We build welding cells for makers of farm machinery and steel frames, and now buy in the robot arm that carries the torch.
We want a six-axis arc welding robot arm of our own, floor mounted, to be built for us by an iron and aluminium foundry with its own machine shop.

1. Volume: 400 arms a year.
2. Reach: 1.8 m from the vertical turning axis to the centre of the wrist.
3. Payload: 7 kg at the tool flange, torch included, with its centre of mass up to 200 mm ahead of the flange and 100 mm off its axis.
4. The arm also carries a 7 kg wire feeder (four M8 threads, 115 × 100 mm) and a reel case for 300 mm spools (three M8 on a 56 mm circle).
5. Fixtures stand all round the arm. It must face any direction, with no dead sector, and tilt the torch at least 100° either way.
6. Speed: at least 130°/s on the three main axes and 320°/s on the wrist axes.
7. It must return to a taught point within 0.1 mm.
8. Tool flange to ISO 9409-1-40-4-M6. Our bed has four M16 threads, 660 × 580 mm apart.
9. It runs from 400 V servo drives in a separate cabinet, inside an interlocked fence. Motors, gearing and electronics need IP54 against grinding dust and spatter.
10. When power fails it holds its pose and keeps its position count. An operator must be able to release each axis by hand.
11. Mechanical stops on the main axes must catch a runaway at full speed.
12. A fitter changes the complete wrist in the cell with hand tools.
13. Mass: at most 600 kg, ready to weld, the limit of our hall crane.
14. Cost aim: 16,000 euros to make, without feeder, torch and cabinet.
15. The shop has no gear grinder and cannot bore holes wider than 100 mm.

---

**What the joints must hold**

1. I size the joints for the arm stretched out level. The tool's centre lies 65 mm (wrist to flange) plus 200 mm ahead and 100 mm aside, 283 mm from the wrist centre. 7 kg there puts 19.5 N m on axes 4 and 5, and 6.9 N m on axis 6.
   - Elbow: I allow 11 kg for the wrist at 0.85 m and 30 kg for housing and forearm at 0.2 m. With the tool at 1.135 m, that is 92 + 59 + 78 = 229 N m.
   - Shoulder: I allow 60 kg beyond the elbow, and 40 kg for lower arm and rod at half length.

**Keeping the elbow's drive off the arm**

2. The lower arm is 855 mm long. The wrist centre lies 870 mm ahead of the elbow and 150 mm above it.
3. A motor at the elbow is the obvious layout. The shoulder would then carry 60 × 9.81 × 0.855 + 40 × 9.81 × 0.43 = 672 N m, plus the elbow's 229 N m, plus 71 N m for the 8.5 kg motor: 972 N m in all. One shoulder train gives 850 N m.
4. So the elbow motor sits in the frame and works a 190 mm crank, and a rod parallel to the lower arm passes the turn on. The rod takes the 229 N m back to the frame, and the shoulder keeps only its 672 N m.
5. The price is elbow travel, −60° to +65°. At +65° the rod's lever shrinks to 190 × cos 65° = 80 mm, so the 1,000 N m peak pulls with 12.5 kN. Spherical roller bearings in the rod's eyes let its pins lean under that load.
6. At −60° the wrist centre is 1,711 mm from the shoulder. The shoulder stands 100 mm ahead of axis 1, so the reach is 1,811 mm.

**Three gear trains with little play**

7. Bought cycloidal reducers would save design work, but three of that size weigh heavily on the cost aim. I use one two-stage spur train three times: 13 teeth to 231, then 14 to 124, a ratio of 157.4. That makes 1,200 sets a year with the same teeth; the last wheel of axis 1 differs in its hub.
   - Torque: 5.7 N m × 157.4 × 0.95 = 852 N m. The drives limit the peaks to 1,500 N m on axes 1 and 2, and axis 3 to 650 rated and 1,000 peak.
   - Speed: 4,000 rpm / 157.4 = 152°/s.
8. Ordinary play of 0.05 mm on the last wheel's 124 mm pitch radius would show as 0.73 mm at full reach. So the last pair has flanks tapered by 0.6°, and a spring pushes the floating intermediate shaft into mesh with 83 N. At rated torque the teeth push back with 850 / 0.124 × tan 0.6° = 72 N, so the spring wins. At the 1,500 N m peak they push with 127 N and the shaft can creep, so the return must also be measured straight after hard braking. A stronger spring would wedge both flanks harder all the time.
9. Each main motor is pushed into mesh, to 0.02 mm of play at the wheel's high spot, before its screws are tightened. That leaves at least 0.04 mm at full reach.

**A frame the shop can machine**

10. The frame is one cored casting in ductile iron that holds all three trains. A weldment would need many long oil-tight seams.
11. The shoulder's main bearing seats are 165 mm across, too wide to bore in line, so each side is milled by itself. The lower arm bolts to the left wheel. Its right cheek rides on a ball bearing round the crank's hub, inside a springy tolerance ring that takes up the offset between the sides.
12. Axis 1 turns on two tapered bearings, whose load lines meet the axis about 100 mm apart. If axes 2 and 3 peak together, their 2,500 N m puts about 25 kN on each. Their life is to be confirmed with the bearing maker.

**A light arm with its motors at the back**

13. The lower arm is a hollow A356 casting with 9 mm walls. Iron would weigh over two and a half times as much on the most loaded joint. I estimate 28 MPa at its worst place, still to be tested.
14. Motors in the wrist would be simpler to couple, but would hang out at 870 mm and thicken the part that goes into corners. All three sit at the elbow and drive nested shafts through the forearm.
    - The ratios are 52.5, 55 and 51.6. Axes 4 and 5 get about 0.65 × 52 × 0.9 = 30 N m. The drive holds axis 6 to 12 N m.
    - At 4,000 rpm the slowest, axis 5, turns at 436°/s. The drives are set to 360°/s on axes 4 and 5, and 450°/s on axis 6.
15. The wrist parts from its hub at the mitre gears. With axis 5 at zero, a straight driver reaches its four M5 screws through the throat.

**Turning all the way round**

16. A fixed stop costs a sector of travel. Instead a dog under the frame swings a lever on the base, 21° to either side, onto a buffer. The arm turns 180° each way and meets the stop 3° later. Once the buffer is squeezed by about 11 mm at its middle, the lever's tip lands on iron.
17. Motor cables outside the base would snag over that travel. They rise through the hollow axle in an acetal liner of 44 mm bore, with over 700 mm left free to twist. The welding hose pack, too thick for that bore beside them, hangs outside with 2.4 m free.

**Power failure and dust**

18. Every motor has a brake. On axis 2 it holds 14 × 157.4 = 2,200 N m against 672. Six buttons on the base release the brakes one by one, on 24 V from the cabinet, and a battery keeps the turn count.
19. The boards sit in a closed bay in the base's tail, behind a gasketed panel. Lip seals, sealed bearings, O-rings and liquid sealant close the gear chambers.
20. The base has three feet, which cannot rock. A 30 mm plate adapts them to the bed's four threads.

**Making**

- Base, frame and its covers, crank, rod and the wrist's tilt housing: sand-cast ductile iron. The other arm, elbow and wrist castings: sand-cast A356. Dies would not pay at 400 a year. Cored shapes need draft, 3 mm of stock on machined faces, and openings for the cores.
- Gears: 16MnCr5, hobbed and case-hardened, then sent out for flank grinding.
- Plain shafts and the wrist hub: turned from 42CrMo4 and ground on their seats.
- Panel, shelf and brackets: laser-cut sheet, bent where needed.
- Bought: motors with pinions, bearings, seals, bevel gears, stud buffers, feeder, torch and reel case.

**Assembly**

1. Build the axis 1 train upward from the sump cover, lower the frame over it, and screw the axle to the base.
2. Bolt the base to its plate. Fit the side trains, covers and motors.
3. Lower the arm, with the crank in its fork, between the housings. Screw both to their wheels from inside the fork.
4. Build the upper arm on the bench, hang it on its two elbow shafts, and fit the rod.
5. Bolt on the finished wrist, then fit boards, cables, hood and welding equipment.

**Check against the brief**

- Volume: the processes suit 400 a year.
- Reach: met, 1,811 mm against 1,800.
- Payload: met for static torque on every axis (19.5 of 30 N m on axes 4 and 5, 6.9 of 12 on axis 6, 229 of 650 on axis 3, 672 of 850 on axis 2). Gear and bearing life to be tested.
- Feeder and reel: met, on a shelf above the elbow (holes 115 × 100 mm apart) and a plate at the left shoulder (three on a 56 mm circle).
- All-round travel and tilt: met by the joints, ±180° and ±115° (100° asked). Whether the torch hose and the hanging hose pack follow to the ends is to be tested; with the torch tilted back, its hose points at the forearm. If it strikes, the torch holder must be redrawn to turn the hose aside.
- Speed: met for each axis moving alone, 150°/s on the main axes (130 asked) and at least 360°/s on the wrist (320 asked). The motors of axes 3, 5 and 6 also turn with the axes before them, so combined moves can be slower.
- Return within 0.1 mm: missed if the play can fall either way, and to be tested with it held to one side. This is the tightest target. 0.01 mm of play on the wrist's 48 mm wheel radius already gives 0.09 mm at the torch's tip, 430 mm from the wrist centre. The mitre gears' 0.01 to 0.02 mm on a 24 mm radius, halved by that wheel, adds 0.09 to 0.18 mm, and axis 2, that far out, 0.05 mm: 0.23 to 0.32 mm before the other axes add theirs. The controller must bring each axis to a taught point from the same side every time, which costs a short extra move wherever an axis would arrive from the other.
- Flange, bed and supply: met, with four M6 on a 40 mm circle, plate holes 660 × 580 mm apart and 400 V motors.
- IP54: to be tested for motors, gearing and board bay. The cable way is open and drains under the base.
- Power failure: holding torque met, on axis 2 as above and on the wrist with at least 0.7 × 51.6 = 36 N m against 19.5; battery count to be tested. Brake release works only while the cabinet still gives 24 V, so it needs a backed-up supply there.
- Stops: to be tested. I estimate up to 59 kN on the rear buffer of axis 2. The frame's lug and the arm's 9 mm back wall must first be worked out for that load, and the front stop of axis 2 and the stops of axes 1 and 3 for theirs.
- Wrist change: met for taking the wrist off and putting it back. The dowel hole is reamed through wrist and hub together, so the fit of a spare wrist is to be tested. As drawn I expect it to fail, since each hole matches only its own hub. Wrist and hub must be reamed separately, from one master jig set on their 76 mm pilot, and the mitre gears between them, now lapped in pairs, must be ground so that any two run together. Replacing the roll seal behind it still means drawing the shafts.
- Mass: met, 510 kg plus a spool of wire (15 to 18 kg), against 600.
- Cost: not costed. Castings, machining hours, grinding and bought parts must be added up against the 16,000 euros before release. The shared spur trains, sand castings and bought bevel gears serve it; outside grinding works against it.
- Crank and rod are unguarded and rely on the fence. That doesn't protect whoever releases a brake or changes the wrist inside it, so I have yet to ask the buyer whether to add a guard.

I have yet to carry the jig-reamed dowel hole and the ground mitre gears into the model below, the one-sided approach into the controller, and the backed-up brake supply into the cabinet. All of them hold up the arm's release: I'll sign it once a spare wrist has run on a strange hub, the return has been measured within 0.1 mm, the stops and all else left to test above have passed, the cost has been added up, and the buyer has decided on the guard.

design.py (build123d, millimetres) builds the pieces and their assembly, and ends with product, the parts list, where each made piece names the folder of its shop programs. Its other words: bodies: what moves as one, the first standing still; joins: how the copies of a body hold; joints: a tree, each at 0 in the pose drawn; stops: copies that meet at the end of a range; loops: pins that close a linkage; couples: gears, screws, belts and cables; followers: pushed along until they touch; cables: drawn only; order: each copy with the way it comes from, and how far; show: about six seconds of the product at work; stands: false if it is held, hung or bolted down; mounted: what a wall, door or bench holds; pushed: stays until it is moved on; yearly: how many are made in a year; spec: the ratings, loads, sizes and flows of such a product; drives: what moves each axis; tools: tool points with their payload; harnesses: wires and cables with their ends, holds and runs, cut to length; tolerances: datums, sizes and fits that matter, by piece. Part 1 of 5:

FILE: design.py
"""Six-axis arc welding robot with a parallel rod: 1.8 m reach, 7 kg payload."""

import functools
import math
from bisect import bisect
from collections import defaultdict, namedtuple
from itertools import accumulate

from build123d import *


# Machined features. Levels lie along the z of a side's plane, which points at the tool.
Pocket = namedtuple("Pocket", "name circles top floor fit cored island", defaults=(False, 0, 0))
Holes = namedtuple("Holes", "name kind d spots top depth through", defaults=(False,))
JigHole = namedtuple("JigHole", "at along kind d depth through sink", defaults=(False, 0))
# A turned piece: where it starts, then (diameter, up to) outside and inside, the diameters that fit, and the lengths of long lead-ins at its ends, outside and inside.
Round = namedtuple("Round", "start outside inside fits cones flares", defaults=((), (), (0, 0), (0, 0)))
# thin comes off the teeth at the middle of the face; each flank leans by the taper, so that the teeth thicken toward +z.
# All flanks are ground after hardening, to DIN 3962 grade 5. The shop has no gear grinder, so the gears go out for it
Gear = namedtuple("Gear", "module teeth shift thin taper", defaults=(0.01, 0))
Bevel = namedtuple("Bevel", "teeth mate face front back bore hub key")
Key = namedtuple("Key", "width length in_shaft in_hub")
Servo = namedtuple("Servo", "flange thick pilot circle bolt body length box reach pinion face shaft ring")

# Links
PLATE_T = 30
SHOULDER_X, SHOULDER_Z = 100, 615
LOWER_ARM = 855
CRANK = 190
FOREARM_Z, FOREARM = 150, 870
FLANGE_X = 65

# Pose and ranges of axes 1 to 6, from the calibration position; axis 3 counts against the lower arm
POSE = {1: 0, 2: -11, 3: 4, 4: 0, 5: 25, 6: 0}
RANGE = {1: (-180, 180), 2: (-100, 110), 3: (-60, 65), 4: (-185, 185), 5: (-115, 115), 6: (-400, 400)}
SPEED = {1: 150, 2: 150, 3: 150, 4: 360, 5: 360, 6: 450}
OVERRUN = 3  # degrees from each end of axes 1 to 3 to its buffer

# Shop sizes
STOCK, DRAFT, FORGE_DRAFT = 3, 2, 5
LEAD = 0.5  # lead-in chamfer
K6, PRESS, SLIP = 0.01, 0.04, 0.05  # on a small bearing's journal, on a large one's or a seat in iron, off a pilot
N7, P7, G6 = 0.01, 0.04, 0.015  # off the bore of a small bearing, off that of a large one or a sleeve, off a shaft that slides in without play
TIGHT = {11: 11.012, 16: 16.02, 20: 20.03, 24: 24.02, 25: 25.015, 34: 34.03, 35: 35.03}  # the seat for a steel hub of that bore, which goes on at 150 C
BOND = 0.025  # off the seat of a hub that is set in retaining compound
TRACK = 0.15  # off a seal's track, so that the bearing passes over it
MOTOR_SHIFT = 0.4  # on the bore for a motor's pilot: the motor is pushed into mesh, to 0.02 of play at the wheel's high spot, before its screws are tightened
P9 = 0.02  # off the width of a keyseat
PITCH = {3: 0.5, 4: 0.7, 5: 0.8, 6: 1, 8: 1.25, 10: 1.5, 12: 1.75, 16: 2, 27: 2}
CLEAR = {3: 3.4, 4: 4.5, 5: 5.5, 6: 6.6, 8: 9, 10: 11, 12: 13.5, 16: 18.5}
HEAD = {3: 5.5, 4: 7, 5: 8.5, 6: 10, 8: 13, 10: 16, 12: 18, 16: 24}  # ISO 4762

# Mounting plate and base
PLATE = (-380, 350, -330, 330)
PLATE_HOLES = [(x, y) for x in (-345, 315) for y in (-290, 290)]
FEET = [(240, 0), (-210, 260), (-210, -260)]
FOOT_H, DRUM_R, DRUM_H, BASE_WALL = 48, 238, 135, 18
TAIL_X, TAIL_Y, TAIL_H, TAIL_SLANT = -446, 190, 175, 15
AXLE_Z, AXLE_SEAT_Z, AXLE_CIRCLE = 150, 112, 110
GASKET_T, GASKET_FITTED = 6, 4  # closed-cell sponge on the as-cast face
SLEEVE_D, SLEEVE_IN_BASE, SLEEVE_IN_PLATE = 35, 12, 4
PANEL_W, PANEL_H, PANEL_T, PANEL_Z = 300, 130, 3, 88
BULKHEAD_X, BAY_WALL = -278, 14  # bulkhead and floor shut the tail off as a bay for the boards

# End stops
BUFFERS = {"Rod buffer": (40, 25, 8, 80), "Cheek buffer": (50, 25, 10, 95), "Lever buffer": (63, 25, 10, 95), "Stop buffer": (70, 45, 10, 90)}  # diameter, height, stud, Shore A
LEVER_PIVOT, LEVER_Z, LEVER_T, LEVER_SWING = (-235, 0), 150, 40, 21
LEVER = [(0, 0, 22), (118, -7, 4), (118, 7, 4)]
LEVER_STROKE = 20  # from the buffer's face to the iron of its post
LEVER_PIN, LEVER_PIN_L, LEVER_PLAY = 20, 50, 0.5  # ISO 7379
DOG = [(100, 0, 20), (146, -5, 7), (146, 5, 7)]

# The gear train of axes 1 to 3. x runs from the axis to the motor, and levels run along the axis.
MOTOR_PINION, FIRST_WHEEL = Gear(0.8, 13, 0.5), Gear(0.8, 231, -0.5)
# A spring wedges the tapered teeth free of play. It outweighs the 72 N of the rated torque over the whole float; a stronger one would overload both flanks.
# Each pinion is ground to the measured centres of its frame and the thickness of its wheel, so that it stands within 0.5 of the middle of its float.
MAIN_PINION, MAIN_WHEEL = Gear(2, 14, 0.55, -0.28, 0.6), Gear(2, 124, -0.55, 0.28, -0.6)
COUNTER_X = MAIN_WHEEL.module * (MAIN_WHEEL.teeth + MAIN_PINION.teeth) / 2
MOTOR_X = COUNTER_X + FIRST_WHEEL.module * (FIRST_WHEEL.teeth + MOTOR_PINION.teeth) / 2
TRAIN_1_Z, TRAIN_1_ANGLE, TRAIN_LEAN = 112, 145, 22
HUB_END, BOSS_END, WALL_OUT, WALL_IN = 80, 83, 95, 110
MAIN_SEAT, AXLE_SEAT, OUTER_SEAT, HUB_TOP = 94, 61, 215, 227
BOSS_TOP, SHIM_T = 119, 0.5
MAIN_SEAL, AXLE_SEAL, OUTER_SEAL = 86, 46, 225  # the shoulders behind the seals
COUNTER_FLOOR, COUNTER_SEAT, COUNTER_TOP, SPRING_SEAT = 102, 107, 199, 207
RIM_LEVELS, WEB_LEVELS, FIRST_LEVELS = (123, 163), (137, 149), (166, 183)
COLLAR, FLOAT = 152, 2  # the intermediate shaft has this much room each way along its axis
JOINT, COVER_SEAT, CEILING, MOTOR_FACE, DOME = 160, 184, 186, 206, 232
HOUSING = [(0, 0, 156), (COUNTER_X, 0, 120), (MOTOR_X, 0, 84), (COUNTER_X, 0, 120)]
RIM_W, CAP_D, CAP_T, PAD_CIRCLE = 24, 132, 4, 150
HUB_CIRCLE, HUB_PILOT, HUB_BORE = 100, 70, 54
HUB_HEADS, RING_SEAT, RING_D = 52, 57, 118
HUB_DOWEL_CIRCLE, HUB_DOWEL_L, HUB_DOWEL_IN = 74, 32, 12
MAIN_KEY, CROWN_KEY, WRIST_KEY, LONG_KEY = Key(6, 20, 3.5, 2.8), Key(5, 16, 3, 2.3), Key(4, 10, 2.5, 1.8), Key(4, 14, 2.5, 1.8)  # DIN 6885; the walls of the tubes take no deeper key
MAIN_SERVO = Servo(114, 14, 95, 130, 8, 104, 172, 34, 74, MOTOR_PINION, (-43, -21), 19, (98, 2.5))

# Frame
PAN_Z, PAN_TOP, SADDLE_Z, TURRET_Z = 236, 312, 396, 340
# The breast, which swells from the pan up into the gear housings: height, front, half width, fullness. A fullness of 2 is an ellipse
BREAST_ROWS = [(296, 163, 148, 4.2), (350, 191, 149, 3.7), (405, 209, 147, 3.5), (465, 222, 143, 3.6), (530, 226, 134, 3.8)]
BREAST_REAR, BREAST_INSIDE, SCOOP_Y, SCOOP_R, LIP_R = -20, (138, 208), 82, 54, 8
SUMP_Z, NECK_Z, NECK_R = 219, 155, 108
EAR = (-45, 742, 27)
REST_Z = 772  # four pads on which the casting stands upside down

# Lower arm: height, rear, front, half width, chamfer of the front
ARM_ROWS = [(-45, -45, 82, 76, 8), (75, -8, 160, 75, 22), (350, 0, 148, 70, 22), (630, 0, 135, 65, 20), (660, 4, 130, 60, 18), (790, -8, 72, 58, 10), (855, -36, 36, 57, 6)]
ARM_WALL, ARM_FOOT_R, FORK_Y = 9, 100, 55
FORK_POCKET = [(45, 20), (100, 20), (133, 75, 20), (132, 100), (45, 100)]  # cores out the corners between the cheeks and the front wall
FOOT_PLAY = 2  # between the right cheek and its wheel; the crank slides in as far while the arm is lowered into the frame
SUPPORT_SIZE, SUPPORT_SEAT = (120, 150, 16), 153  # the bearing between crank and lower arm, and the bore for its tolerance ring
SUPPORT_LEVEL = HUB_END - FOOT_PLAY - SUPPORT_SIZE[2]
HEAD_R, HEAD_Y, SLOT_Y = 38, 60, 22
BRIDGE_X = 27  # the front of the bridge between the head's cheeks, through which the right one is fed as it freezes
ELBOW_PILOT, ELBOW_THREAD, ELBOW_THREAD_L = 25, 27, 18
BUFFER_Z = (610, 648)

# Crank and rod
CRANK_Y, ROD_Y, ROD_W, EYE_R = (-53, -33), -18, 26, 34
PIN_D, PIN_HEAD, ROD_BEARING = 25, 66, ROD_Y - ROD_W / 2 + 2
ROD_BEARING_SIZE = (25, 52, 18)  # spherical rollers, since the pins lean under load
ROD_NUT = ROD_BEARING + ROD_BEARING_SIZE[2]
PIN_COLLAR_D, EYE_PLAY = 52, 0.7  # the pin's collar keeps the rod from rolling over on its bearings
ROD_LINE = [(0, 0, 13), (-10, 170, 13), (6, 400, 15), (6, 635, 18), (-16, 720, 20)]  # its middle line and half width, which grows with the moment from its buffer
ROD_NOSE = (60, 797)  # the seat of its buffer, which meets the lower arm beyond the rear end of axis 3

# Upper arm, from the elbow axis
WRIST_MOTOR_PINION, WRIST_FIRST = Gear(0.8, 12, 0.4), Gear(0.8, 90, -0.4)
WRIST_PINION = {4: Gear(1, 14, 0.3, 0, 1), 5: Gear(1, 24, 0, 0, -1), 6: Gear(1, 34, 0, 0, -1)}  # sprung free of play like the main pinions
WRIST_WHEEL = {4: Gear(1, 98, -0.3, 0, 1), 5: Gear(1, 88, 0, 0, 1), 6: Gear(1, 78, 0, 0, 1)}
LAY_R = WRIST_WHEEL[4].module * (WRIST_WHEEL[4].teeth + WRIST_PINION[4].teeth) / 2
LAY_FLOAT, LAY_SPRING = 1, 3
LAY_DRAW, LAY_DROP = 13, 9  # drawn back and lowered so far, the layshaft of axis 4 passes the wheels with both its bearings on
LAY_TO_MOTOR = WRIST_FIRST.module * (WRIST_FIRST.teeth + WRIST_MOTOR_PINION.teeth) / 2
LAY_ANGLES = {4: (270, 90), 5: (0, 65), 6: (180, 115)}  # from the forearm's axis to the layshaft, and on to the motor
MOTOR_TURN = {4: 0, 5: -3, 6: 3}  # each motor about its own axis, so that its inner screw clears the layshaft's bearing seat
WHEEL_LEVELS = {4: (53, 65), 5: (28, 40), 6: (13, 24)}
GEARBOX_IN, GEARBOX_X, GEARBOX_WALL, LID_T = 80, 94, 11, 14
NECK_X, TUBE_END, TUBE_D, TUBE_BORE, TUBE_FLANGE, TUBE_CIRCLE = 330, 718, 96, 84, 126, 112
TUBE_FLANGE_T, TUBE_FLARE, SCALLOP_D = 13, 66, 13
SEAT_GROOVE_D, SEAT_GROOVE_W = 100, 2  # one groove faces the seats of the forearm's screws, which no spot facer reaches
SPIGOT_D, SPIGOT_L, WRIST_SEAT_L = 92, 6, 40
CHEEK_Y, ELBOW_Y, ELBOW_SEAT = (64, 88), 121, 74
WIDEST_Z, DECK_Z = 144, 143  # the motor hood parts from the elbow housing at their widest line
# One skin for housing and hood: x, half width, top, fullness above; half width over the cheeks, bottom, fullness below; height of the widest line. A fullness of 2 is an ellipse
ELBOW_ROWS = [(4, 117, 230, 5.2, 90, -47, 6, WIDEST_Z), (51, 119, 233, 5.2, 91, -53, 6, WIDEST_Z), (98, 120, 235, 5.2, 92, -53, 5.5, WIDEST_Z), (145, 120, 235, 5, 93, -40, 4.5, WIDEST_Z),
              (192, 118, 233, 4.7, 93, 2, 3.7, WIDEST_Z), (239, 109, 226, 3.8, 90, 50, 3, WIDEST_Z), (286, 84, 218, 2.5, 78, 72, 2.2, WIDEST_Z),
              (NECK_X + STOCK, TUBE_FLANGE / 2, FOREARM_Z + TUBE_FLANGE / 2, 2, TUBE_FLANGE / 2, FOREARM_Z - TUBE_FLANGE / 2, 2, FOREARM_Z)]
WAIST, ARCH_Z, ARCH_R = 80, 56, 32  # how far below the widest line the flank has drawn in to the cheek; the arch over the lower arm
BAY_END, ELBOW_WALL, NECK_D = 306, 10, 86  # the tub that holds the motors of axes 5 and 6 beside the neck
CABLE_PORT = [(216, 87, 11), (246, 104, 16), (246, 108, 16), (216, 111, 11)]
HOOD_WALL, HOOD_GAP = 5, 1.5
HOOD_SCREWS, HOOD_SEAT_Z, HOOD_HEADS_Z, HOOD_POST_D = [(135, 0), (225, 0)], 206, 220, 24
CAP_OUTLINE, CAP_END, CAP_FLANGE_T = (-50, 50, -58, 50, 38), 197, 8  # the cap over the motor of axis 4, about the forearm's axis
CAP_SCREWS, CAP_SLOT = [(-58, 30), (58, 30)], 22
FLANK_POCKET = [(60, 73, 6), (74, 73, 6), (80, 93, 6)]  # cores out the corner under the gear chamber
HEEL = [(-110, -34, 30), (14, -41), (14, 72), (-30, 48, 50), (-110, 36, 30)]
TAIL_LEVER = [(-CRANK - 34, -33, 32), (14, -41), (14, 72), (-30, 48, 50), (-CRANK - 34, 33, 32)]
# The rod pulls beside the tail lever, so a web on the lever's inner face runs from the pin's boss, over the lower arm's head, into the arch
TAIL_WEB, TAIL_WEB_T = [(-CRANK, -22, 4), (-74, -25, 30), (-33, 29, 16), (-18, 43, 42), (20, 43, 60), (70, 60, 4), (6, 66, 20), (-30, 47, 50), (-CRANK, 22, 4)], 18
ELBOW_MARK_X = 45  # the sync marks of axis 3 lie ahead of the bearing's ring
FEEDER_PAD_Z, FEEDER_PAD_HOLES = 236, [(x, y) for x in (22, 72) for y in (-30, 30)]
WRIST_SERVO = Servo(56, 8, 40, 63, 4, 55, 115, 26, 10, WRIST_MOTOR_PINION, (-26, -15), 8, (42, 1.5))

# Wrist, from its centre
SIDE_PINION, SIDE_WHEEL = Gear(1, 48, 0, 0.005, -2), Gear(1, 96, 0, 0.005, 2)  # shims set the tapered teeth to 0.01 of play
CROSS_X = -SIDE_WHEEL.module * (SIDE_PINION.teeth + SIDE_WHEEL.teeth) / 2
WRIST_REAR, WRIST_CIRCLE, WRIST_PILOT = -124, 85, 76
WRIST_SIDE = [(0, 0, 58), (CROSS_X, 0, 46)]
TILT_Y, THROAT_Y, GEAR_FLOOR, SIDE_Y, SIDE_T = 34.5, 37, 47, 57, 10
NOSE_X, NOSE_SEAT, NOSE_D, NOSE_CIRCLE = 46, 36, 68, 61.5
NOSE_FACE = NOSE_X - 0.15  # the nose ring clamps the bearing before it meets this face
BEVEL_MODULE = 1.5
LARGE_MITRE, SMALL_MITRE = Bevel(32, 32, 8, 23, 37.5, 25, 35, LONG_KEY), Bevel(20, 20, 6, 11, 22, 11, 22, WRIST_KEY)
BEVEL_PINION, CROWN = Bevel(20, 30, 8, 17, TILT_Y, 11, 25, LONG_KEY), Bevel(30, 20, 8, 12, 29, 16, 28, CROWN_KEY)
FLANGE_D, FLANGE_RECESS, FLANGE_CIRCLE = 50, 25, 40  # ISO 9409-1-40-4-M6

# Welding equipment
FEEDER = (-268, 48, 105, 252, 438)  # rear, front, half width, bottom, top
FEEDER_FEET = [(x, y) for x in (-245, -130) for y in (-50, 50)]
SHELF_T, HANGER_SCREWS = 10, [(-385, 0), (-315, 0)]
HANGER_T, HANGER_Y, HANGER_FLANGE = 6, 39, (-408, -272, -32)  # the bracket's outer face; rear, front and edge of its flange
HANGER_WEB = [(-272, 168, 14), (-300, 150, 0), (-375, 150, 0), (-400, 134, 12), (-492, 134, 12), (-492, 216, 8)]
HOSE_X, HOSE_D, SHELL_LEVELS = -445, 40, (155, 192)
SHELL_SIZE, SHELL_PITCH = (86, 30, 33), 66  # DIN 3015-1, group 6
CUP_AT, CUP_D, CUP_H, CUP_T = (-570, 108), (22, 90), 96, 1
STALK_D, STALK_R, STALK_RISE = 8, 38, 42
TORCH_AT, TORCH_DIP, TORCH_D, TORCH_BEND = (201, 112), 16, 32, 36
REEL_AT, REEL_D, REEL_W, REEL_PLATE_T = (185, 770), 330, 112, 10


# ---------------------------------------------------------------- sketches and features


def polar(r, angle, about=(0, 0)):
    return (about[0] + r * math.cos(math.radians(angle)), about[1] + r * math.sin(math.radians(angle)))


def bolt_circle(d, count, first=0, about=(0, 0)):
    return [polar(d / 2, first + 360 * k / count, about) for k in range(count)]


def slope(angle):
    return math.tan(math.radians(angle))


def disc(d, at=(0, 0)):
    return [(*at, d / 2)]


def oblong(x0, x1, y0, y1, r):
    return [(x0 + r, y0 + r, r), (x1 - r, y0 + r, r), (x1 - r, y1 - r, r), (x0 + r, y1 - r, r)]


def grown(circles, by):
    return [(x, y, r + by) for x, y, r in circles]


def flipped(circles):
    """The same outline on the other side of the x axis."""
    return [(x, -y, *rest) for x, y, *rest in circles[::-1]]


def belt_arcs(circles):
    """A line drawn taut round circles (x, y, r), anticlockwise: each circle with the angles where it meets and leaves it."""
    leave = [math.degrees(math.atan2(b[1] - a[1], b[0] - a[0]) - math.acos((a[2] - b[2]) / math.dist(a[:2], b[:2]))) for a, b in zip(circles, circles[1:] + circles[:1])]
    return [(c, leave[k - 1], leave[k - 1] + (leave[k] - leave[k - 1]) % 360) for k, c in enumerate(circles)]


def belt(circles):
    with BuildSketch() as sketch:
        if len(circles) == 1:
            with Locations(circles[0][:2]):
                Circle(circles[0][2])
        else:
            arcs = [[polar(c[2], a, c) for a in (meet, (meet + leave) / 2, leave)] for c, meet, leave in belt_arcs(circles)]
            with BuildLine():
                for k, arc in enumerate(arcs):
                    Line(arcs[k - 1][2], arc[0])
                    ThreePointArc(*arc)
            make_face()
    return sketch.sketch


def rounded(corners):
    """A polygon of (x, y, corner radius)."""
    with BuildSketch() as sketch:
        Polygon(*[c[:2] for c in corners], align=None)
        for x, y, *r in corners:
            if r and r[0]:
                fillet(sketch.vertices().sort_by_distance((x, y, 0))[0], r[0])
    return sketch.sketch


def spaced(points, count):
    """So many steps of one length along a fine polyline."""
    run = [0, *accumulate((b - a).length for a, b in zip(points, points[1:]))]
    spots = [(bisect(run, s := run[-1] * k / count) - 1, s) for k in range(1, count)]
    return [points[0], *(points[i] + (points[i + 1] - points[i]) * ((s - run[i]) / (run[i + 1] - run[i])) for i, s in spots), points[-1]]


def prism(plane, outline, z0, z1, taper=0, edge=0):
    """An outline (a sketch, or circles for a belt) extruded from level z0 to z1, drafted and rounded toward z1."""
    with BuildPart() as block:
        extrude(belt(outline) if isinstance(outline, list) else outline, amount=abs(z1 - z0), dir=(0, 0, 1), taper=taper)
        if edge:
            fillet(block.faces().sort_by(Axis.Z)[-1].edges(), edge)
    solid = block.solid() if z1 > z0 else block.solid().mirror(Plane.XY)
    return plane.offset(z0).location * solid


def pad(*sizes, **words):
    add(prism(*sizes, **words))


def cut(*sizes, **words):
    add(prism(*sizes, **words), mode=Mode.SUBTRACT)


def both_ways(plane, outline, half, taper=DRAFT, edge=0):
    """A prism that is drafted to both sides of a parting plane."""
    return prism(plane, outline, 0, half, taper, edge).fuse(prism(plane, outline, 0, -half, taper, edge))


def spun(corners, plane=Plane.XY):
    """A section of (radius, level, corner radius) revolved about the plane's z."""
    with BuildPart() as body:
        revolve(Plane.XZ * rounded(corners), Axis.Z)
    return plane.location * body.solid()


def rod(d, z0, z1, at=(0, 0), plane=Plane.XY):
    return plane.location * Solid.make_cylinder(d / 2, abs(z1 - z0), Plane((*at, min(z0, z1))))


def tap_drill(d):
    return round(d - PITCH[d] + 0.01, 1)


def drilled_depth(hole):
    """A blind hole is drilled deeper than it is tapped or reamed."""
    return hole.depth + (0 if hole.through or hole.kind == "drill" else 2 * PITCH[hole.d] if hole.kind == "tap" else 1)


def hole_shape(hole):
    r, deep = hole.d / 2, drilled_depth(hole)
    if deep == hole.depth:
        return rod(hole.d, 0, -deep)
    core = tap_drill(hole.d) / 2 if hole.kind == "tap" else r - 0.1
    return spun([(0, 0), (r, 0), (r, -hole.depth), (core, -hole.depth), (core, -deep), (0, -deep - core * slope(20))])


def pocket_shape(p):
    if p.fit and not p.island and len(p.circles) == 1:
        x, y, r = p.circles[0]
        return Pos(x, y) * spun([(0, p.top), (r + LEAD, p.top), (r, p.top - LEAD), (r, p.floor), (0, p.floor)])
    room = prism(Plane.XY, p.circles, p.floor, p.top)
    return room.cut(rod(p.island, p.floor, p.top, p.circles[0][:2])) if p.island else room


def machine(sides):
    """Takes the faces, bores and holes of each side off the part that is being built."""
    for plane, features in sides.values():
        for f in features:
            if isinstance(f, Pocket):
                add(plane.location * pocket_shape(f), mode=Mode.SUBTRACT, clean=False)
            else:
                hole = hole_shape(f)
                add([plane.location * Pos(x, y, f.top) * hole for x, y in f.spots], mode=Mode.SUBTRACT, clean=False)


def jig_drill(holes):
    for h in holes:
        place = Plane(h.at, z_dir=-Vector(h.along)).location
        add(place * hole_shape(h), mode=Mode.SUBTRACT, clean=False)
        if h.sink:
            add(place * spun([(0, 0), (h.sink / 2, 0), (0, -h.sink / 2)]), mode=Mode.SUBTRACT, clean=False)


def sync_mark(at, along, depth=2):
    """A dimple that lines up with its fellow across a joint in the calibration position."""
    return JigHole(at, along, "drill", 3, depth)


def stepped(start, steps, cones, inside=False):
    """The (radius, level) corners along steps of (diameter, up to), with a lead-in on each standing edge, and cones of 25 degrees at the ends."""
    way, corners = (-1 if inside else 1), []
    for k, (d, end) in enumerate(steps):
        r = d / 2
        before = way * (d - steps[k - 1][0]) / 2 if k else 1
        after = way * (d - steps[k + 1][0]) / 2 if k + 1 < len(steps) else 1
        first, last = (LEAD * (d > 0 and rise > 0.8) for rise in (before, after))
        corners += [(r - way * first, start), (r, start + first)] if first else [(r, start)]
        corners += [(r, end - last), (r - way * last, end)] if last else [(r, end)]
        start = end
    for edge, behind, length in ((0, 1, cones[0]), (-1, -2, -cones[1])):
        if length:
            r, z = corners[behind][0], corners[edge][1]
            corners[edge], corners[behind] = (r - way * abs(length) * slope(25), z), (r, z + length)
    return corners


def outside_of(piece):
    return stepped(piece.start, piece.outside, piece.cones)


def inside_of(piece):
    return stepped(piece.start, piece.inside or [(0, piece.outside[-1][1])], piece.flares, inside=True)


def turned(piece):
    """Revolves a turned piece's section into the part that is being built."""
    revolve(Plane.XZ * rounded(outside_of(piece) + inside_of(piece)[::-1]), Axis.Z)


def tip_d(gear):
    return gear.module * (gear.teeth + 2 + 2 * gear.shift)


def root_d(gear):
    return tip_d(gear) - 4.5 * gear.module


def half_tooth(gear, r):
    """Half the angle that an involute tooth of 20 degrees takes up at radius r."""
    pressure, pitch_r = math.radians(20), gear.module * gear.teeth / 2
    there = math.acos(min(pitch_r * math.cos(pressure) / r, 1))
    thick = gear.module * (math.pi / 2 + 2 * gear.shift * math.tan(pressure)) - gear.thin
    return math.degrees(thick / 2 / pitch_r + math.tan(pressure) - pressure - math.tan(there) + there)


def tooth_gap(gear):
    """The gap on +x. It reaches a little past the tips; the blank gives their size."""
    root, tip = root_d(gear) / 2, tip_d(gear) / 2 + 0.03 * gear.module
    foot = max(root, gear.module * gear.teeth / 2 * math.cos(math.radians(20)))
    flank = [polar(r, 180 / gear.teeth - half_tooth(gear, r)) for r in (foot, (foot + tip) / 2, tip)]
    floor = polar(root, 180 / gear.teeth - half_tooth(gear, foot))
    with BuildSketch() as gap:
        with BuildLine():
            ThreePointArc(*flank)
            ThreePointArc(flank[2], (tip, 0), flipped(flank)[0])
            ThreePointArc(*flipped(flank))
            side = [floor, flank[0]] if foot > root else [floor]
            Polyline(*flipped(side), *side)
        make_face()
    return gap.sketch


def cut_teeth(gear, z0, z1):
    change = (z1 - z0) * slope(gear.taper)
    ends = [Pos(0, 0, z) * tooth_gap(gear._replace(thin=gear.thin + off)) for z, off in ((z0, change), (z1, -change))]
    gap = loft(ends, ruled=True, mode=Mode.PRIVATE) if change else prism(Plane.XY, tooth_gap(gear), z0, z1)
    add([Rot(0, 0, 360 * k / gear.teeth) * gap for k in range(gear.teeth)], mode=Mode.SUBTRACT, clean=False)


def keyway(key, bore, z0, z1):
    """Broached along a bore, toward +x."""
    cut(Plane.XY, rounded([(x, y * key.width / 2) for x, y in ((0, -1), (bore / 2 + key.in_hub, -1), (bore / 2 + key.in_hub, 1), (0, 1))]), z0, z1)


def keyseats(*seats):
    """The side on which the keyseats (key, shaft diameter, middle) of a shaft along z are milled."""
    slots = [Pocket("keyseat", [(z + way * (key.length - key.width) / 2, 0, (key.width - P9) / 2) for way in (-1, 1)], d / 2 + 0.5, d / 2 - key.in_shaft, fit=True) for key, d, z in seats]
    return {"keyseats": (KEY_SIDE, slots)}


def arm_row(z):
    a, b = next((a, b) for a, b in zip(ARM_ROWS, ARM_ROWS[1:]) if z <= b[0])
    return tuple(u + (v - u) * (z - a[0]) / (b[0] - a[0]) for u, v in zip(a, b))


def under(plane):
    """The same plane, seen from its other side: y and the levels change sign."""
    return Plane(plane.origin, plane.x_dir, -plane.z_dir)


TOP, BOTTOM = Plane.XY, under(Plane.XY)
RIGHT, LEFT = Plane.XZ, under(Plane.XZ)  # sketches on RIGHT are (x, z), and its levels are -y
FRONT, BACK = Plane.YZ, under(Plane.YZ)  # sketches on FRONT are (y, z), and its levels are x
KEY_SIDE = Plane((0, 0, 0), (0, 0, 1), (1, 0, 0))


# ---------------------------------------------------------------- base

PANEL = Plane((TAIL_X + PANEL_Z * slope(TAIL_SLANT), 0, PANEL_Z), (0, -1, 0), (-1, 0, slope(TAIL_SLANT)))
PANEL_SCREWS = [(x * (PANEL_W / 2 - 8), y * (PANEL_H / 2 - 7)) for x in (-1, 0, 1) for y in (-1, 1)]
PANEL_OUTLINE = oblong(-PANEL_W / 2, PANEL_W / 2, -PANEL_H / 2, PANEL_H / 2, 8)
PANEL_WINDOW = oblong(16 - PANEL_W / 2, PANEL_W / 2 - 16, 14 - PANEL_H / 2, PANEL_H / 2 - 14, 12)
BULKHEAD = Plane((BULKHEAD_X, 0, PANEL_Z), (0, 0, 1), (-1, 0, 0))  # all that it carries faces the window; sketches are (height, y)
SMB_AT, SMB_SIZE = (0, -56), (84, 150)
SMB_HOLES = [(x * (SMB_SIZE[0] / 2 - 5), y * (SMB_SIZE[1] / 2 - 5)) for x in (-1, 1) for y in (-1, 1)]
BATTERY_AT, BATTERY_EARS = (0, 122), [(-36, 0), (36, 0)]
ENTRY_AT, ENTRY_H, ENTRY_GROMMETS, ENTRY_SCREWS = (0, 45), 18, [(-15, 0), (15, 0)], [(-40, 0), (40, 0)]
EARTH_AT = (32, 81)
HOSE_CLAMP = (-380, -90)
FIXTURE_HOLES = [polar(190, side * angle) for side in (-1, 1) for angle in (30, 90, 130)]  # plugged after milling
LEVER_SIDE = LEVER_SWING + belt_arcs(LEVER)[0][1] % 360 - 90  # the way of the lever's side as it meets a buffer
POST_ALONG, POST_TOP = 60, 198


def beside_lever(along, behind):
    """A spot along the swung lever's left side, behind the seat of its buffer."""
    return polar(LEVER[0][2] + BUFFERS["Lever buffer"][1] + behind, LEVER_SIDE + 90, polar(POST_ALONG + along, LEVER_SIDE, LEVER_PIVOT))


POST = [(*beside_lever(along, behind), 8) for along, behind in ((-24, -1), (44, -1), (36, 28), (-18, 28))]
POST_FACE = [(*beside_lever(along, -11), 11) for along in (-32, 32)]
POST_LAND = [(*beside_lever(along, LEVER_STROKE - BUFFERS["Lever buffer"][1] - 11), 11) for along in (36, 52)]
POST_SEATS = [Plane((x, side * y, LEVER_Z + LEVER_T / 2), z_dir=(*polar(1, side * (LEVER_SIDE - 90)), 0)) for x, y in [beside_lever(0, 0)] for side in (-1, 1)]
BASE_SIDES = {
    "underside": (BOTTOM, [
        *[Pocket("foot", disc(80, p), STOCK, 0) for p in FEET],
        *[Pocket("guide sleeve seat", disc(SLEEVE_D - P7, p), 0, -SLEEVE_IN_BASE, fit=True, cored=18) for p in FEET[1:]],
        Pocket("seat of the axle screws", disc(150), STOCK - AXLE_SEAT_Z, -AXLE_SEAT_Z, cored=50)]),
    "top": (TOP, [
        Pocket("axle face", disc(200), AXLE_Z + STOCK, AXLE_Z, cored=50),
        Pocket("axle pilot", disc(HUB_PILOT), AXLE_Z, AXLE_Z - 5, fit=True, cored=50),
        Holes("axle screws", "drill", CLEAR[12], bolt_circle(AXLE_CIRCLE, 12), AXLE_Z, AXLE_Z - AXLE_SEAT_Z, True),
        *[Pocket("bolt seat", disc(36, p), FOOT_H + STOCK + 2, FOOT_H, cored=18) for p in FEET],
        Pocket("lever seat", disc(56, LEVER_PIVOT), LEVER_Z + 12, LEVER_Z),
        Pocket("pin seat", disc(LEVER_PIN, LEVER_PIVOT), LEVER_Z, LEVER_Z + LEVER_T + LEVER_PLAY - LEVER_PIN_L, fit=True),
        *[Pocket("buffer seat", face, POST_TOP, DRUM_H + 1) for face in (POST_FACE, flipped(POST_FACE))],
        *[Pocket("stop land", face, POST_TOP, LEVER_Z - 5) for face in (POST_LAND, flipped(POST_LAND))]]),
}
BASE_JIG = [
    *[JigHole((*p, -STOCK), (0, 0, 1), "drill", CLEAR[16], FOOT_H + 2 * STOCK, True) for p in FEET],
    *[JigHole(PANEL.from_local_coords(p), -PANEL.z_dir, "tap", 5, 11) for p in PANEL_SCREWS],
    *[JigHole(BULKHEAD.from_local_coords((at[0] + x, at[1] + y)), (1, 0, 0), "tap", d, 9)
      for d, at, spots in ((3, SMB_AT, SMB_HOLES), (3, BATTERY_AT, BATTERY_EARS), (5, ENTRY_AT, ENTRY_SCREWS), (5, EARTH_AT, [(0, 0)])) for x, y in spots],
    *[JigHole((*p, DRUM_H), (0, 0, -1), "tap", 8, BASE_WALL, True) for p in FIXTURE_HOLES],
    JigHole((*LEVER_PIVOT, LEVER_Z + STOCK), (0, 0, -1), "tap", 16, 38, True),
    *[JigHole(seat.offset(-36).origin, seat.z_dir, "tap", 10, 45, True) for seat in POST_SEATS],
    sync_mark((156, 0, DRUM_H), (0, 0, -1)),
    JigHole((*HOSE_CLAMP, TAIL_H), (0, 0, -1), "tap", 6, BASE_WALL, True)]


def base_hull(wall):
    """Drum and tail, or with a wall the room under them."""
    drum = [(0, 0, DRUM_R), (-232, 172, 42), (-232, -172, 42)]
    rear, roof = TAIL_X + wall / math.cos(math.radians(TAIL_SLANT)), TAIL_H - wall
    side = rounded([(rear, 0), (-200, 0), (-215, DRUM_H - wall - 12), (-285 - wall / 3, roof, 15), (rear + roof * slope(TAIL_SLANT), roof, 10 - wall / 4)])
    with BuildPart() as hull:
        pad(TOP, grown(oblong(TAIL_X - 60, -150, -TAIL_Y, TAIL_Y, 40), -wall), 2, TAIL_H + 5, taper=4)
        add(prism(RIGHT, side, -TAIL_Y, TAIL_Y), mode=Mode.INTERSECT)
        fillet([e for e in hull.edges() if abs(e.center().Y) > 100 and e.center().Z > 5 and e.center().X < -225], 8 - wall / 4)
        pad(TOP, grown(drum, -wall), 2, DRUM_H - wall, taper=3, edge=12 - wall / 2)
    return hull.part


def base_room():
    with BuildPart() as room:
        add(base_hull(BASE_WALL))
        cut(TOP, disc(136, FEET[0]), DRUM_H, 0, taper=6)
        cut(TOP, disc(170), DRUM_H - 10, AXLE_SEAT_Z - STOCK, taper=40)
        pad(TOP, disc(62), AXLE_SEAT_Z - 5, AXLE_Z + 20, taper=3)
        pad(PANEL, PANEL_WINDOW, -BASE_WALL - 1, 0)
        cut(RIGHT, rounded([(TAIL_X, 0), (BULKHEAD_X + BAY_WALL, 0), (BULKHEAD_X + BAY_WALL, TAIL_H), (BULKHEAD_X, TAIL_H), (BULKHEAD_X, BAY_WALL, 5), (TAIL_X, BAY_WALL)]), -TAIL_Y, TAIL_Y)
        pad(BULKHEAD, oblong(-30, 30, ENTRY_AT[1] - 16, ENTRY_AT[1] + 16, 8), 1, -BAY_WALL - 1)
    return room.part


@functools.cache
def base_casting():
    rear_foot = [(-225, 195, 30), (-20, 205, 28), (*FEET[1], 40)]
    gusset = [(-143, 211, 57), (-45, 188, 47)]
    with BuildPart() as base:
        add(base_hull(0))
        pad(TOP, [(*FEET[0], 37), (195, 38, 32), (195, -38, 32)], 2, FOOT_H + STOCK, taper=3, edge=4)
        for foot, rib in ((rear_foot, gusset), (flipped(rear_foot), flipped(gusset))):
            pad(TOP, foot, 2, FOOT_H + STOCK, taper=3, edge=4)
            pad(TOP, rib, FOOT_H, DRUM_H - 18, taper=31)
        cut(TOP, disc(96, FEET[0]), DRUM_H + 2, FOOT_H + STOCK, taper=16, edge=3)
        for p in FEET:
            pad(TOP, disc(66, p), 2, -STOCK, taper=10)
        pad(TOP, disc(260), DRUM_H - 1, AXLE_Z + STOCK, taper=62)
        pad(TOP, disc(294), DRUM_H - 1, DRUM_H + 4, taper=40)
        pad(TOP, disc(52, LEVER_PIVOT), DRUM_H - 1, LEVER_Z + STOCK, taper=8)
        for post in (POST, flipped(POST)):
            pad(TOP, post, DRUM_H - 1, POST_TOP, taper=DRAFT, edge=4)
        add(base_room(), mode=Mode.SUBTRACT)
    return base.part


def make_base():
    with BuildPart() as base:
        add(base_casting())
        machine(BASE_SIDES)
        jig_drill(BASE_JIG)
    return base.part


PLATE_JIG = [*[JigHole((*p, PLATE_T), (0, 0, -1), "drill", SLEEVE_D, SLEEVE_IN_PLATE + 1) for p in FEET[1:]],
             *[JigHole((*p, PLATE_T), (0, 0, -1), "tap", 16, PLATE_T, True) for p in FEET],
             *[JigHole((*p, PLATE_T), (0, 0, -1), "drill", 18, PLATE_T, True) for p in PLATE_HOLES]]


def make_mounting_plate():
    with BuildPart() as plate:
        extrude(belt(oblong(*PLATE, 10)), amount=PLATE_T)
        jig_drill(PLATE_JIG)
        for p in FEET[1:]:
            add(Pos(*p, PLATE_T - SLEEVE_IN_PLATE - 1) * spun([(0, 0), (SLEEVE_D / 2, 0), (0, -SLEEVE_D / 2 * slope(31))]), mode=Mode.SUBTRACT)
    return plate.part


# ---------------------------------------------------------------- frame

TRAIN_DOWN = (-math.sin(math.radians(TRAIN_LEAN)), 0, -math.cos(math.radians(TRAIN_LEAN)))
TRAIN = {1: Plane((0, 0, TRAIN_1_Z), (*polar(1, TRAIN_1_ANGLE), 0), (0, 0, 1)),
         2: Plane((SHOULDER_X, 0, SHOULDER_Z), TRAIN_DOWN, (0, 1, 0)),
         3: Plane((SHOULDER_X, 0, SHOULDER_Z), TRAIN_DOWN, (0, -1, 0))}
COUNTER, MOTOR = (COUNTER_X, 0), (MOTOR_X, 0)
PAN = [(102, -98, 55), (-150, 0, 320), (102, 98, 55), (*polar(MOTOR_X, TRAIN_1_ANGLE), 86), (*polar(COUNTER_X, TRAIN_1_ANGLE), 121), (0, 0, 156)]
MOTOR_SCREWS = bolt_circle(MAIN_SERVO.circle, 4, 45, MOTOR)
MOTOR_PAD = oblong(MOTOR_X - 59, MOTOR_X + 59, -59, 59, 14)
WHEEL_SCREW_R, WHEEL_SCREW_ANGLE = 109, 75  # the screw beside the intermediate wheel
COVER_HALF = [*[polar(144, a) for a in (162, 126, 90)], (86, 126), polar(WHEEL_SCREW_R, WHEEL_SCREW_ANGLE, COUNTER), polar(72, 78, MOTOR)]
COVER_SCREWS = [*COVER_HALF, polar(72, 0, MOTOR), *flipped(COVER_HALF)]
# A boss in the oil chamber walls each screw's pocket. The intermediate wheel leaves no room for one, so the two pockets beside it lie further out than their screws.
POCKET_D, POCKET_WALL, POCKET_SHIFT = 25, 7, 5
SHIFTED_POCKETS = {polar(WHEEL_SCREW_R, a, COUNTER): polar(WHEEL_SCREW_R + POCKET_SHIFT, a, COUNTER) for a in (WHEEL_SCREW_ANGLE, -WHEEL_SCREW_ANGLE)}
COVER_DOWELS = [polar(144, 108), polar(144, -108)]
OIL_PLUGS = [polar(104, 100), polar(104, -100)]
SUMP_EDGE = belt(grown(PAN, -RIM_W / 2)).wire()
SUMP_SCREWS = [tuple(round(v) for v in tuple(SUMP_EDGE @ (k / 18))[:2]) for k in range(18)]
SUMP_DOWELS = [tuple(round(v) for v in tuple(SUMP_EDGE @ (k / 36))[:2]) for k in (1, 19)]
CABLE_BRACKET_SCREWS = [(-22, 58), (22, 58)]
PAN_CLAMPS = [(-190, 30), (-72, 176), (-108, -62)]
ARM_AT_STOP = [Pos(SHOULDER_X, 0, SHOULDER_Z) * Rot(0, angle, 0) for angle in (RANGE[2][0] - OVERRUN, RANGE[2][1] + OVERRUN)]
REAR_STOP_Y, REAR_STOP_Z = 36, 190  # where the lower arm's back meets its buffer
REAR_STOP = Plane(ARM_AT_STOP[0] * Plane((arm_row(REAR_STOP_Z)[1] - BUFFERS["Stop buffer"][1], REAR_STOP_Y, REAR_STOP_Z), (0, 0, 1), (1, 0, 0)).location)
REAR_LUG, REAR_LUG_T = [(0, 0, 38), (-55, -80, 28)], 28
REAR_GUSSET, REAR_GUSSET_T = [(-10, 4 - REAR_LUG_T), (97, -90), (97, 4 - REAR_LUG_T)], 22  # props the lug against the left wall
FRONT_STOP_Y, FRONT_STOP_Z = 64, 44  # where the edge of its left cheek meets the other buffer, deep behind the breast


def arm_bevel(y, z):
    """A point on the slanted face beside the middle of the lower arm's front."""
    _, _, front, half, bevel = arm_row(z)
    return Vector(front - bevel * (3 * y / half - 1) / 2, y, z)


STOP_SPOT = arm_bevel(FRONT_STOP_Y, FRONT_STOP_Z)
STOP_ACROSS, STOP_ALONG = arm_bevel(FRONT_STOP_Y + 1, FRONT_STOP_Z) - STOP_SPOT, arm_bevel(FRONT_STOP_Y, FRONT_STOP_Z + 1) - STOP_SPOT
FRONT_STOP = Plane(ARM_AT_STOP[1] * Plane(STOP_SPOT, STOP_ACROSS, STOP_ALONG.cross(STOP_ACROSS)).offset(-BUFFERS["Cheek buffer"][1]).location)
PAN_LUG, PAN_LUG_Y = (10, 268), (-JOINT, 182)  # for the fork lift's pockets
EAR_THREADS = [(-56, 712), (-60, 690)]
OIL_WAYS = [(12, 120), (12, -120)]  # the three trains share one bath, whose level in the side housings floods the upper bearings of axis 1
TURRET_BLEED = Plane((*polar(73.5, 190), TRAIN_1_Z + OUTER_SEAT + 2), z_dir=(*polar(1, 190), 0))  # lets the air out from under the hub seal
COUNTER_BOSS = SPRING_SEAT + 9
SIDE_PLUGS = [(-60, 100), (-60, -100), (MOTOR_X + 35, 0)]  # vent, level and drain
PAN_PLUGS, SUMP_PLUGS = [(95, 45), (95, -45), (-105, -20)], [(105, 95), (105, -95), polar(MOTOR_X, TRAIN_1_ANGLE)]


def counter_seat(top):
    return [Pocket("intermediate bearing seat", disc(40 - N7, COUNTER), top, COUNTER_SEAT, fit=True), Pocket("relief", disc(32, COUNTER), COUNTER_SEAT, COUNTER_FLOOR)]


# The shop bores no more than 100 across, so the seats of the two sides are milled one by one, and a springy ring round the crank's bearing takes up their offset
HUB_SEATS = [Pocket("bearing boss", disc(201), BOSS_TOP + STOCK, BOSS_TOP, cored=150),
             Pocket("main bearing seat", disc(165 - P7), BOSS_TOP, MAIN_SEAT, fit=True, cored=126),
             Pocket("seal seat", disc(140), MAIN_SEAT, MAIN_SEAL, fit=True, cored=126)]
# Bores of the outer bearings and the motor, seen from inside the gear chamber
OUTER_SEATS = [Pocket("outer bearing seat", disc(100 - P7), -CEILING, -OUTER_SEAT - SHIM_T, fit=True, cored=76),
               Pocket("outer seal seat", disc(90), -OUTER_SEAT - SHIM_T, -OUTER_SEAL, fit=True, cored=76),
               Pocket("intermediate bearing seat", disc(40, COUNTER), -CEILING, -SPRING_SEAT, fit=True),
               Pocket("motor pilot", disc(MAIN_SERVO.pilot + MOTOR_SHIFT, MOTOR), -CEILING, -MOTOR_FACE - STOCK - 1, fit=True, cored=76)]
FRAME_SIDES = {
    "underside": (under(TRAIN[1]), OUTER_SEATS),
    "sump face": (BOTTOM, [
        Pocket("sump face", flipped(grown(PAN, 3)), STOCK - PAN_Z, -PAN_Z, cored=252),
        Holes("sump screws", "tap", 8, flipped(SUMP_SCREWS), -PAN_Z, 16),
        Holes("dowels", "ream", 8, flipped(SUMP_DOWELS), -PAN_Z, 12)]),
    **{side: (TRAIN[axis], [
        Pocket("cover face", grown(HOUSING, 0.5), JOINT + STOCK, JOINT, cored=205),
        *HUB_SEATS, *counter_seat(BOSS_TOP),
        Holes("cover screws", "tap", 8, COVER_SCREWS, JOINT, 19),
        Holes("dowels", "ream", 8, COVER_DOWELS, JOINT, 12)]) for side, axis in (("left", 2), ("right", 3))},
    "top": (TRAIN[1], [Pocket("motor face", grown(MOTOR_PAD, 7), MOTOR_FACE + STOCK, MOTOR_FACE, cored=60)]),
}

MOTOR_JIG = [JigHole(TRAIN[1].from_local_coords((*p, MOTOR_FACE)), (0, 0, -1), "tap", 8, 13) for p in MOTOR_SCREWS]
FRAME_JIG = [*[JigHole((*p, TURRET_Z), (0, 0, -1), "tap", 6, 12) for p in CABLE_BRACKET_SCREWS],
             *[JigHole((*p, PAN_TOP), (0, 0, -1), "tap", 6, 9) for p in PAN_CLAMPS],
             *[JigHole(seat.origin, -seat.z_dir, "tap", 10, 17) for seat in (REAR_STOP, FRONT_STOP)],
             *[JigHole((PAN_LUG[0], y, PAN_LUG[1]), (0, -y / abs(y), 0), "tap", 12, 14) for y in PAN_LUG_Y],
             *[JigHole((x, side * (JOINT - 5), z), (0, -side, 0), "tap", 6, 10) for side in (-1, 1) for x, z in EAR_THREADS],
             *[JigHole((*p, TRAIN_1_Z + CEILING), (0, 0, 1), "drill", 10, 44, True) for p in OIL_WAYS],
             JigHole(TURRET_BLEED.origin, -TURRET_BLEED.z_dir, "drill", 3, 36, True), JigHole(TURRET_BLEED.offset(1).origin, -TURRET_BLEED.z_dir, "tap", 8, 12),
             JigHole(TRAIN[1].from_local_coords((*COUNTER, COUNTER_BOSS)), (0, 0, -1), "tap", 8, COUNTER_BOSS - CEILING, True),
             sync_mark((SHOULDER_X + 20, BOSS_END + 4, SHOULDER_Z + 92), (0, 0, -1), 5),
             *[JigHole((*p, PAN_TOP), (0, 0, -1), "tap", 8, PAN_TOP - TRAIN_1_Z - CEILING, True) for p in PAN_PLUGS],
             *[JigHole(TRAIN[axis].from_local_coords((*p, WALL_IN)), -TRAIN[axis].z_dir, "tap", 8, WALL_IN - WALL_OUT, True) for axis in (2, 3) for p in SIDE_PLUGS]]


def side_chamber(axis, beyond=1):
    """The room for the train of axis 2 or 3."""
    with BuildPart() as room:
        pad(TRAIN[axis], grown(HOUSING, -RIM_W + 1), JOINT + STOCK + beyond, WALL_IN, taper=DRAFT, edge=8)
        cut(TRAIN[axis], disc(200), WALL_IN - 1, BOSS_TOP + STOCK, taper=12)
        cut(TRAIN[axis], disc(68, COUNTER), WALL_IN - 1, BOSS_TOP, taper=20)
        pad(TRAIN[axis], disc(160), 135, MAIN_SEAT + STOCK, taper=DRAFT)
        pad(TRAIN[axis], disc(130), MAIN_SEAT + STOCK + 1, BOSS_END - 1, taper=DRAFT)
    return room.part


def pan_chamber():
    """The room for the train of axis 1."""
    with BuildPart() as room:
        pad(TOP, grown(PAN, -RIM_W + 1), PAN_Z - STOCK - 1, TRAIN_1_Z + CEILING, taper=DRAFT, edge=5)
        pad(TRAIN[1], disc(82), CEILING - 1, TURRET_Z - TRAIN_1_Z + 1, taper=DRAFT)
        pad(TRAIN[1], disc(86, MOTOR), CEILING - 1, MOTOR_FACE + STOCK + 1, taper=DRAFT)
    return room.part


def breast_section(z, front, half, full):
    """Half a superellipse ahead of a straight back."""
    turns = [polar(1, 180 * k / 400) for k in range(401)]
    fine = [Vector(BREAST_REAR + (front - BREAST_REAR) * abs(ahead) ** (2 / full) * (abs(across) < 1), math.copysign(half * abs(across) ** (2 / full), across), z) for across, ahead in turns]
    points = spaced(fine, 16)
    return Wire([Edge.make_spline(points, parameters=list(range(17))), Edge.make_line(points[-1], points[0])])


def frame_breast():
    """Joins the gear housings in front. The lower arm leans into its scoop, and the crank swings behind it."""
    top, gap = BREAST_ROWS[-1][0] + 1, WALL_OUT + 1
    scoop = [(gap + 4, top), (SCOOP_Y, SADDLE_Z, SCOOP_R)]
    with BuildPart() as breast:
        add(Solid.make_loft([breast_section(*row) for row in BREAST_ROWS]))
        cut(FRONT, rounded([*[(-y, *rest) for y, *rest in scoop], *scoop[::-1]]), -100, 260)
        skin = breast.faces().filter_by(GeomType.BSPLINE).sort_by(SortBy.AREA)[-1]
        fillet([e for e in skin.edges() if e.center().X > SHOULDER_X and SADDLE_Z - 1 < e.center().Z < top - 5], LIP_R)
        loft([Plane.XY.offset(z) * belt(oblong(-120, front, -gap, gap, 44)) for z, front in zip((BREAST_ROWS[0][0] - 1, top), BREAST_INSIDE)], mode=Mode.SUBTRACT)
    return breast.part


@functools.cache
def frame_casting():
    motor = TRAIN[3].from_local_coords(MOTOR)
    ear = [EAR, (motor.X, motor.Z, 80), (SHOULDER_X, SHOULDER_Z, 151)]
    with BuildPart() as frame:
        pad(TOP, PAN, PAN_Z - STOCK, PAN_TOP, taper=DRAFT, edge=6)
        cut(TRAIN[2], grown(HOUSING[2:3], 5), JOINT - 2, MOTOR_FACE)
        add(frame_breast())
        pad(FRONT_STOP, [(0, 0, 27), (32, 0, 27)], 0, -26, taper=DRAFT, edge=5)
        pad(REAR_STOP, REAR_LUG, 0, -REAR_LUG_T, taper=DRAFT, edge=5)
        along_lug = REAR_STOP.from_local_coords(REAR_LUG[1][:2]) - REAR_STOP.origin
        add(both_ways(Plane(REAR_STOP.origin, along_lug, along_lug.cross(REAR_STOP.z_dir)), rounded(REAR_GUSSET), REAR_GUSSET_T / 2, edge=4))
        for y in PAN_LUG_Y:
            pad(RIGHT, oblong(PAN_LUG[0] - 25, PAN_LUG[0] + 25, PAN_LUG[1] - 15, PAN_LUG[1] + 15, 5), -math.copysign(140, y), -y, taper=DRAFT)
        pad(TOP, disc(152), PAN_TOP - 1, TURRET_Z, taper=8, edge=3)
        pad(TRAIN[1], disc(60, COUNTER), PAN_TOP - TRAIN_1_Z - 1, COUNTER_BOSS, taper=15, edge=3)
        pad(TRAIN[1], MOTOR_PAD, CEILING + 4, MOTOR_FACE + STOCK, taper=DRAFT)
        for axis, side in ((2, -1), (3, 1)):
            pad(TRAIN[axis], HOUSING, JOINT + STOCK, WALL_OUT, taper=DRAFT, edge=26)
            pad(TRAIN[axis], disc(200), WALL_OUT + 2, BOSS_END, taper=40)
            pad(RIGHT, [(152, 528, 8), (166, 452, 8), (184, 452, 8)], side * (WALL_OUT + 4), side * (BOSS_END + 3), taper=20)
            pad(RIGHT, ear, side * (JOINT - 5), side * (JOINT - 30), taper=DRAFT, edge=5)
            for x, half, wide in ((EAR[0], 6, 6), (SHOULDER_X, 32, 15)):
                pad(TOP, oblong(x - half, x + half, side * 143 - wide, side * 143 + wide, 3), REST_Z - 8, REST_Z, taper=DRAFT)
            cut(RIGHT, disc(26, EAR[:2]), side * JOINT, side * (JOINT - 32), taper=DRAFT)
            add(side_chamber(axis), mode=Mode.SUBTRACT)
        add(pan_chamber(), mode=Mode.SUBTRACT)
    return frame.part


def make_frame():
    with BuildPart() as frame:
        add(frame_casting())
        machine(FRAME_SIDES)
        jig_drill(FRAME_JIG + MOTOR_JIG)
    return frame.part


SUMP_FLOOR = BOSS_TOP
SUMP_SIDES = {
    "joint": (TOP, [
        Pocket("joint face", grown(PAN, 3), PAN_Z + STOCK, PAN_Z, cored=540),
        Holes("dowels", "ream", 8, SUMP_DOWELS, PAN_Z, PAN_Z - SUMP_Z, True)]),
    "bores": (TRAIN[1], [
        Pocket("clearance", disc(198.5), SUMP_FLOOR, AXLE_SEAT + 30, cored=190),
        Pocket("main bearing seat", disc(190 - P7), AXLE_SEAT + 30, AXLE_SEAT, fit=True, cored=180),
        Pocket("seal seat", disc(170), AXLE_SEAT, AXLE_SEAL, fit=True, cored=158), *counter_seat(SUMP_FLOOR)]),
    "underside": (BOTTOM, [
        Pocket("neck face", disc(2 * NECK_R + 6), STOCK - NECK_Z, -NECK_Z, cored=158),
        Holes("screw holes", "drill", CLEAR[8], flipped(SUMP_SCREWS), -SUMP_Z, PAN_Z - SUMP_Z, True),
        Holes("screw seats", "spot face", 14, flipped(SUMP_SCREWS), -SUMP_Z, 1, True)]),
}
SUMP_JIG = [*[JigHole((*p, SUMP_Z), (0, 0, 1), "tap", 8, TRAIN_1_Z + SUMP_FLOOR - SUMP_Z, True) for p in SUMP_PLUGS], sync_mark((151.5, 0, NECK_Z + 8), (-1, 0, 0))]


def sump_room():
    with BuildPart() as room:
        pad(TOP, grown(PAN, -RIM_W + 1), PAN_Z + STOCK + 1, TRAIN_1_Z + SUMP_FLOOR, taper=10, edge=3)
        add(spun([(0, 25), (80, 25), (82, AXLE_SEAT + STOCK), (91, AXLE_SEAT + STOCK), (92, AXLE_SEAT + 30), (97, AXLE_SEAT + 30), (98.5, SUMP_FLOOR + 1), (0, SUMP_FLOOR + 1)], TRAIN[1]))
    return room.part


@functools.cache
def sump_casting():
    with BuildPart() as sump:
        pad(TOP, PAN, PAN_Z + STOCK, SUMP_Z, taper=DRAFT, edge=3)
        pad(TOP, disc(2 * NECK_R + 4), SUMP_Z + 1, NECK_Z - STOCK, taper=DRAFT, edge=8)
        pad(TRAIN[1], [(90, 0, 32), (*COUNTER, 32)], SUMP_Z - TRAIN_1_Z + 1, COUNTER_FLOOR - 8, taper=10, edge=4)
        pad(TOP, DOG, SUMP_Z + 1, NECK_Z + 1, taper=DRAFT, edge=2)
        add(sump_room(), mode=Mode.SUBTRACT)
    return sump.part


def make_sump_cover():
    with BuildPart() as sump:
        add(sump_casting())
        machine(SUMP_SIDES)
        jig_drill(SUMP_JIG)
    return sump.part
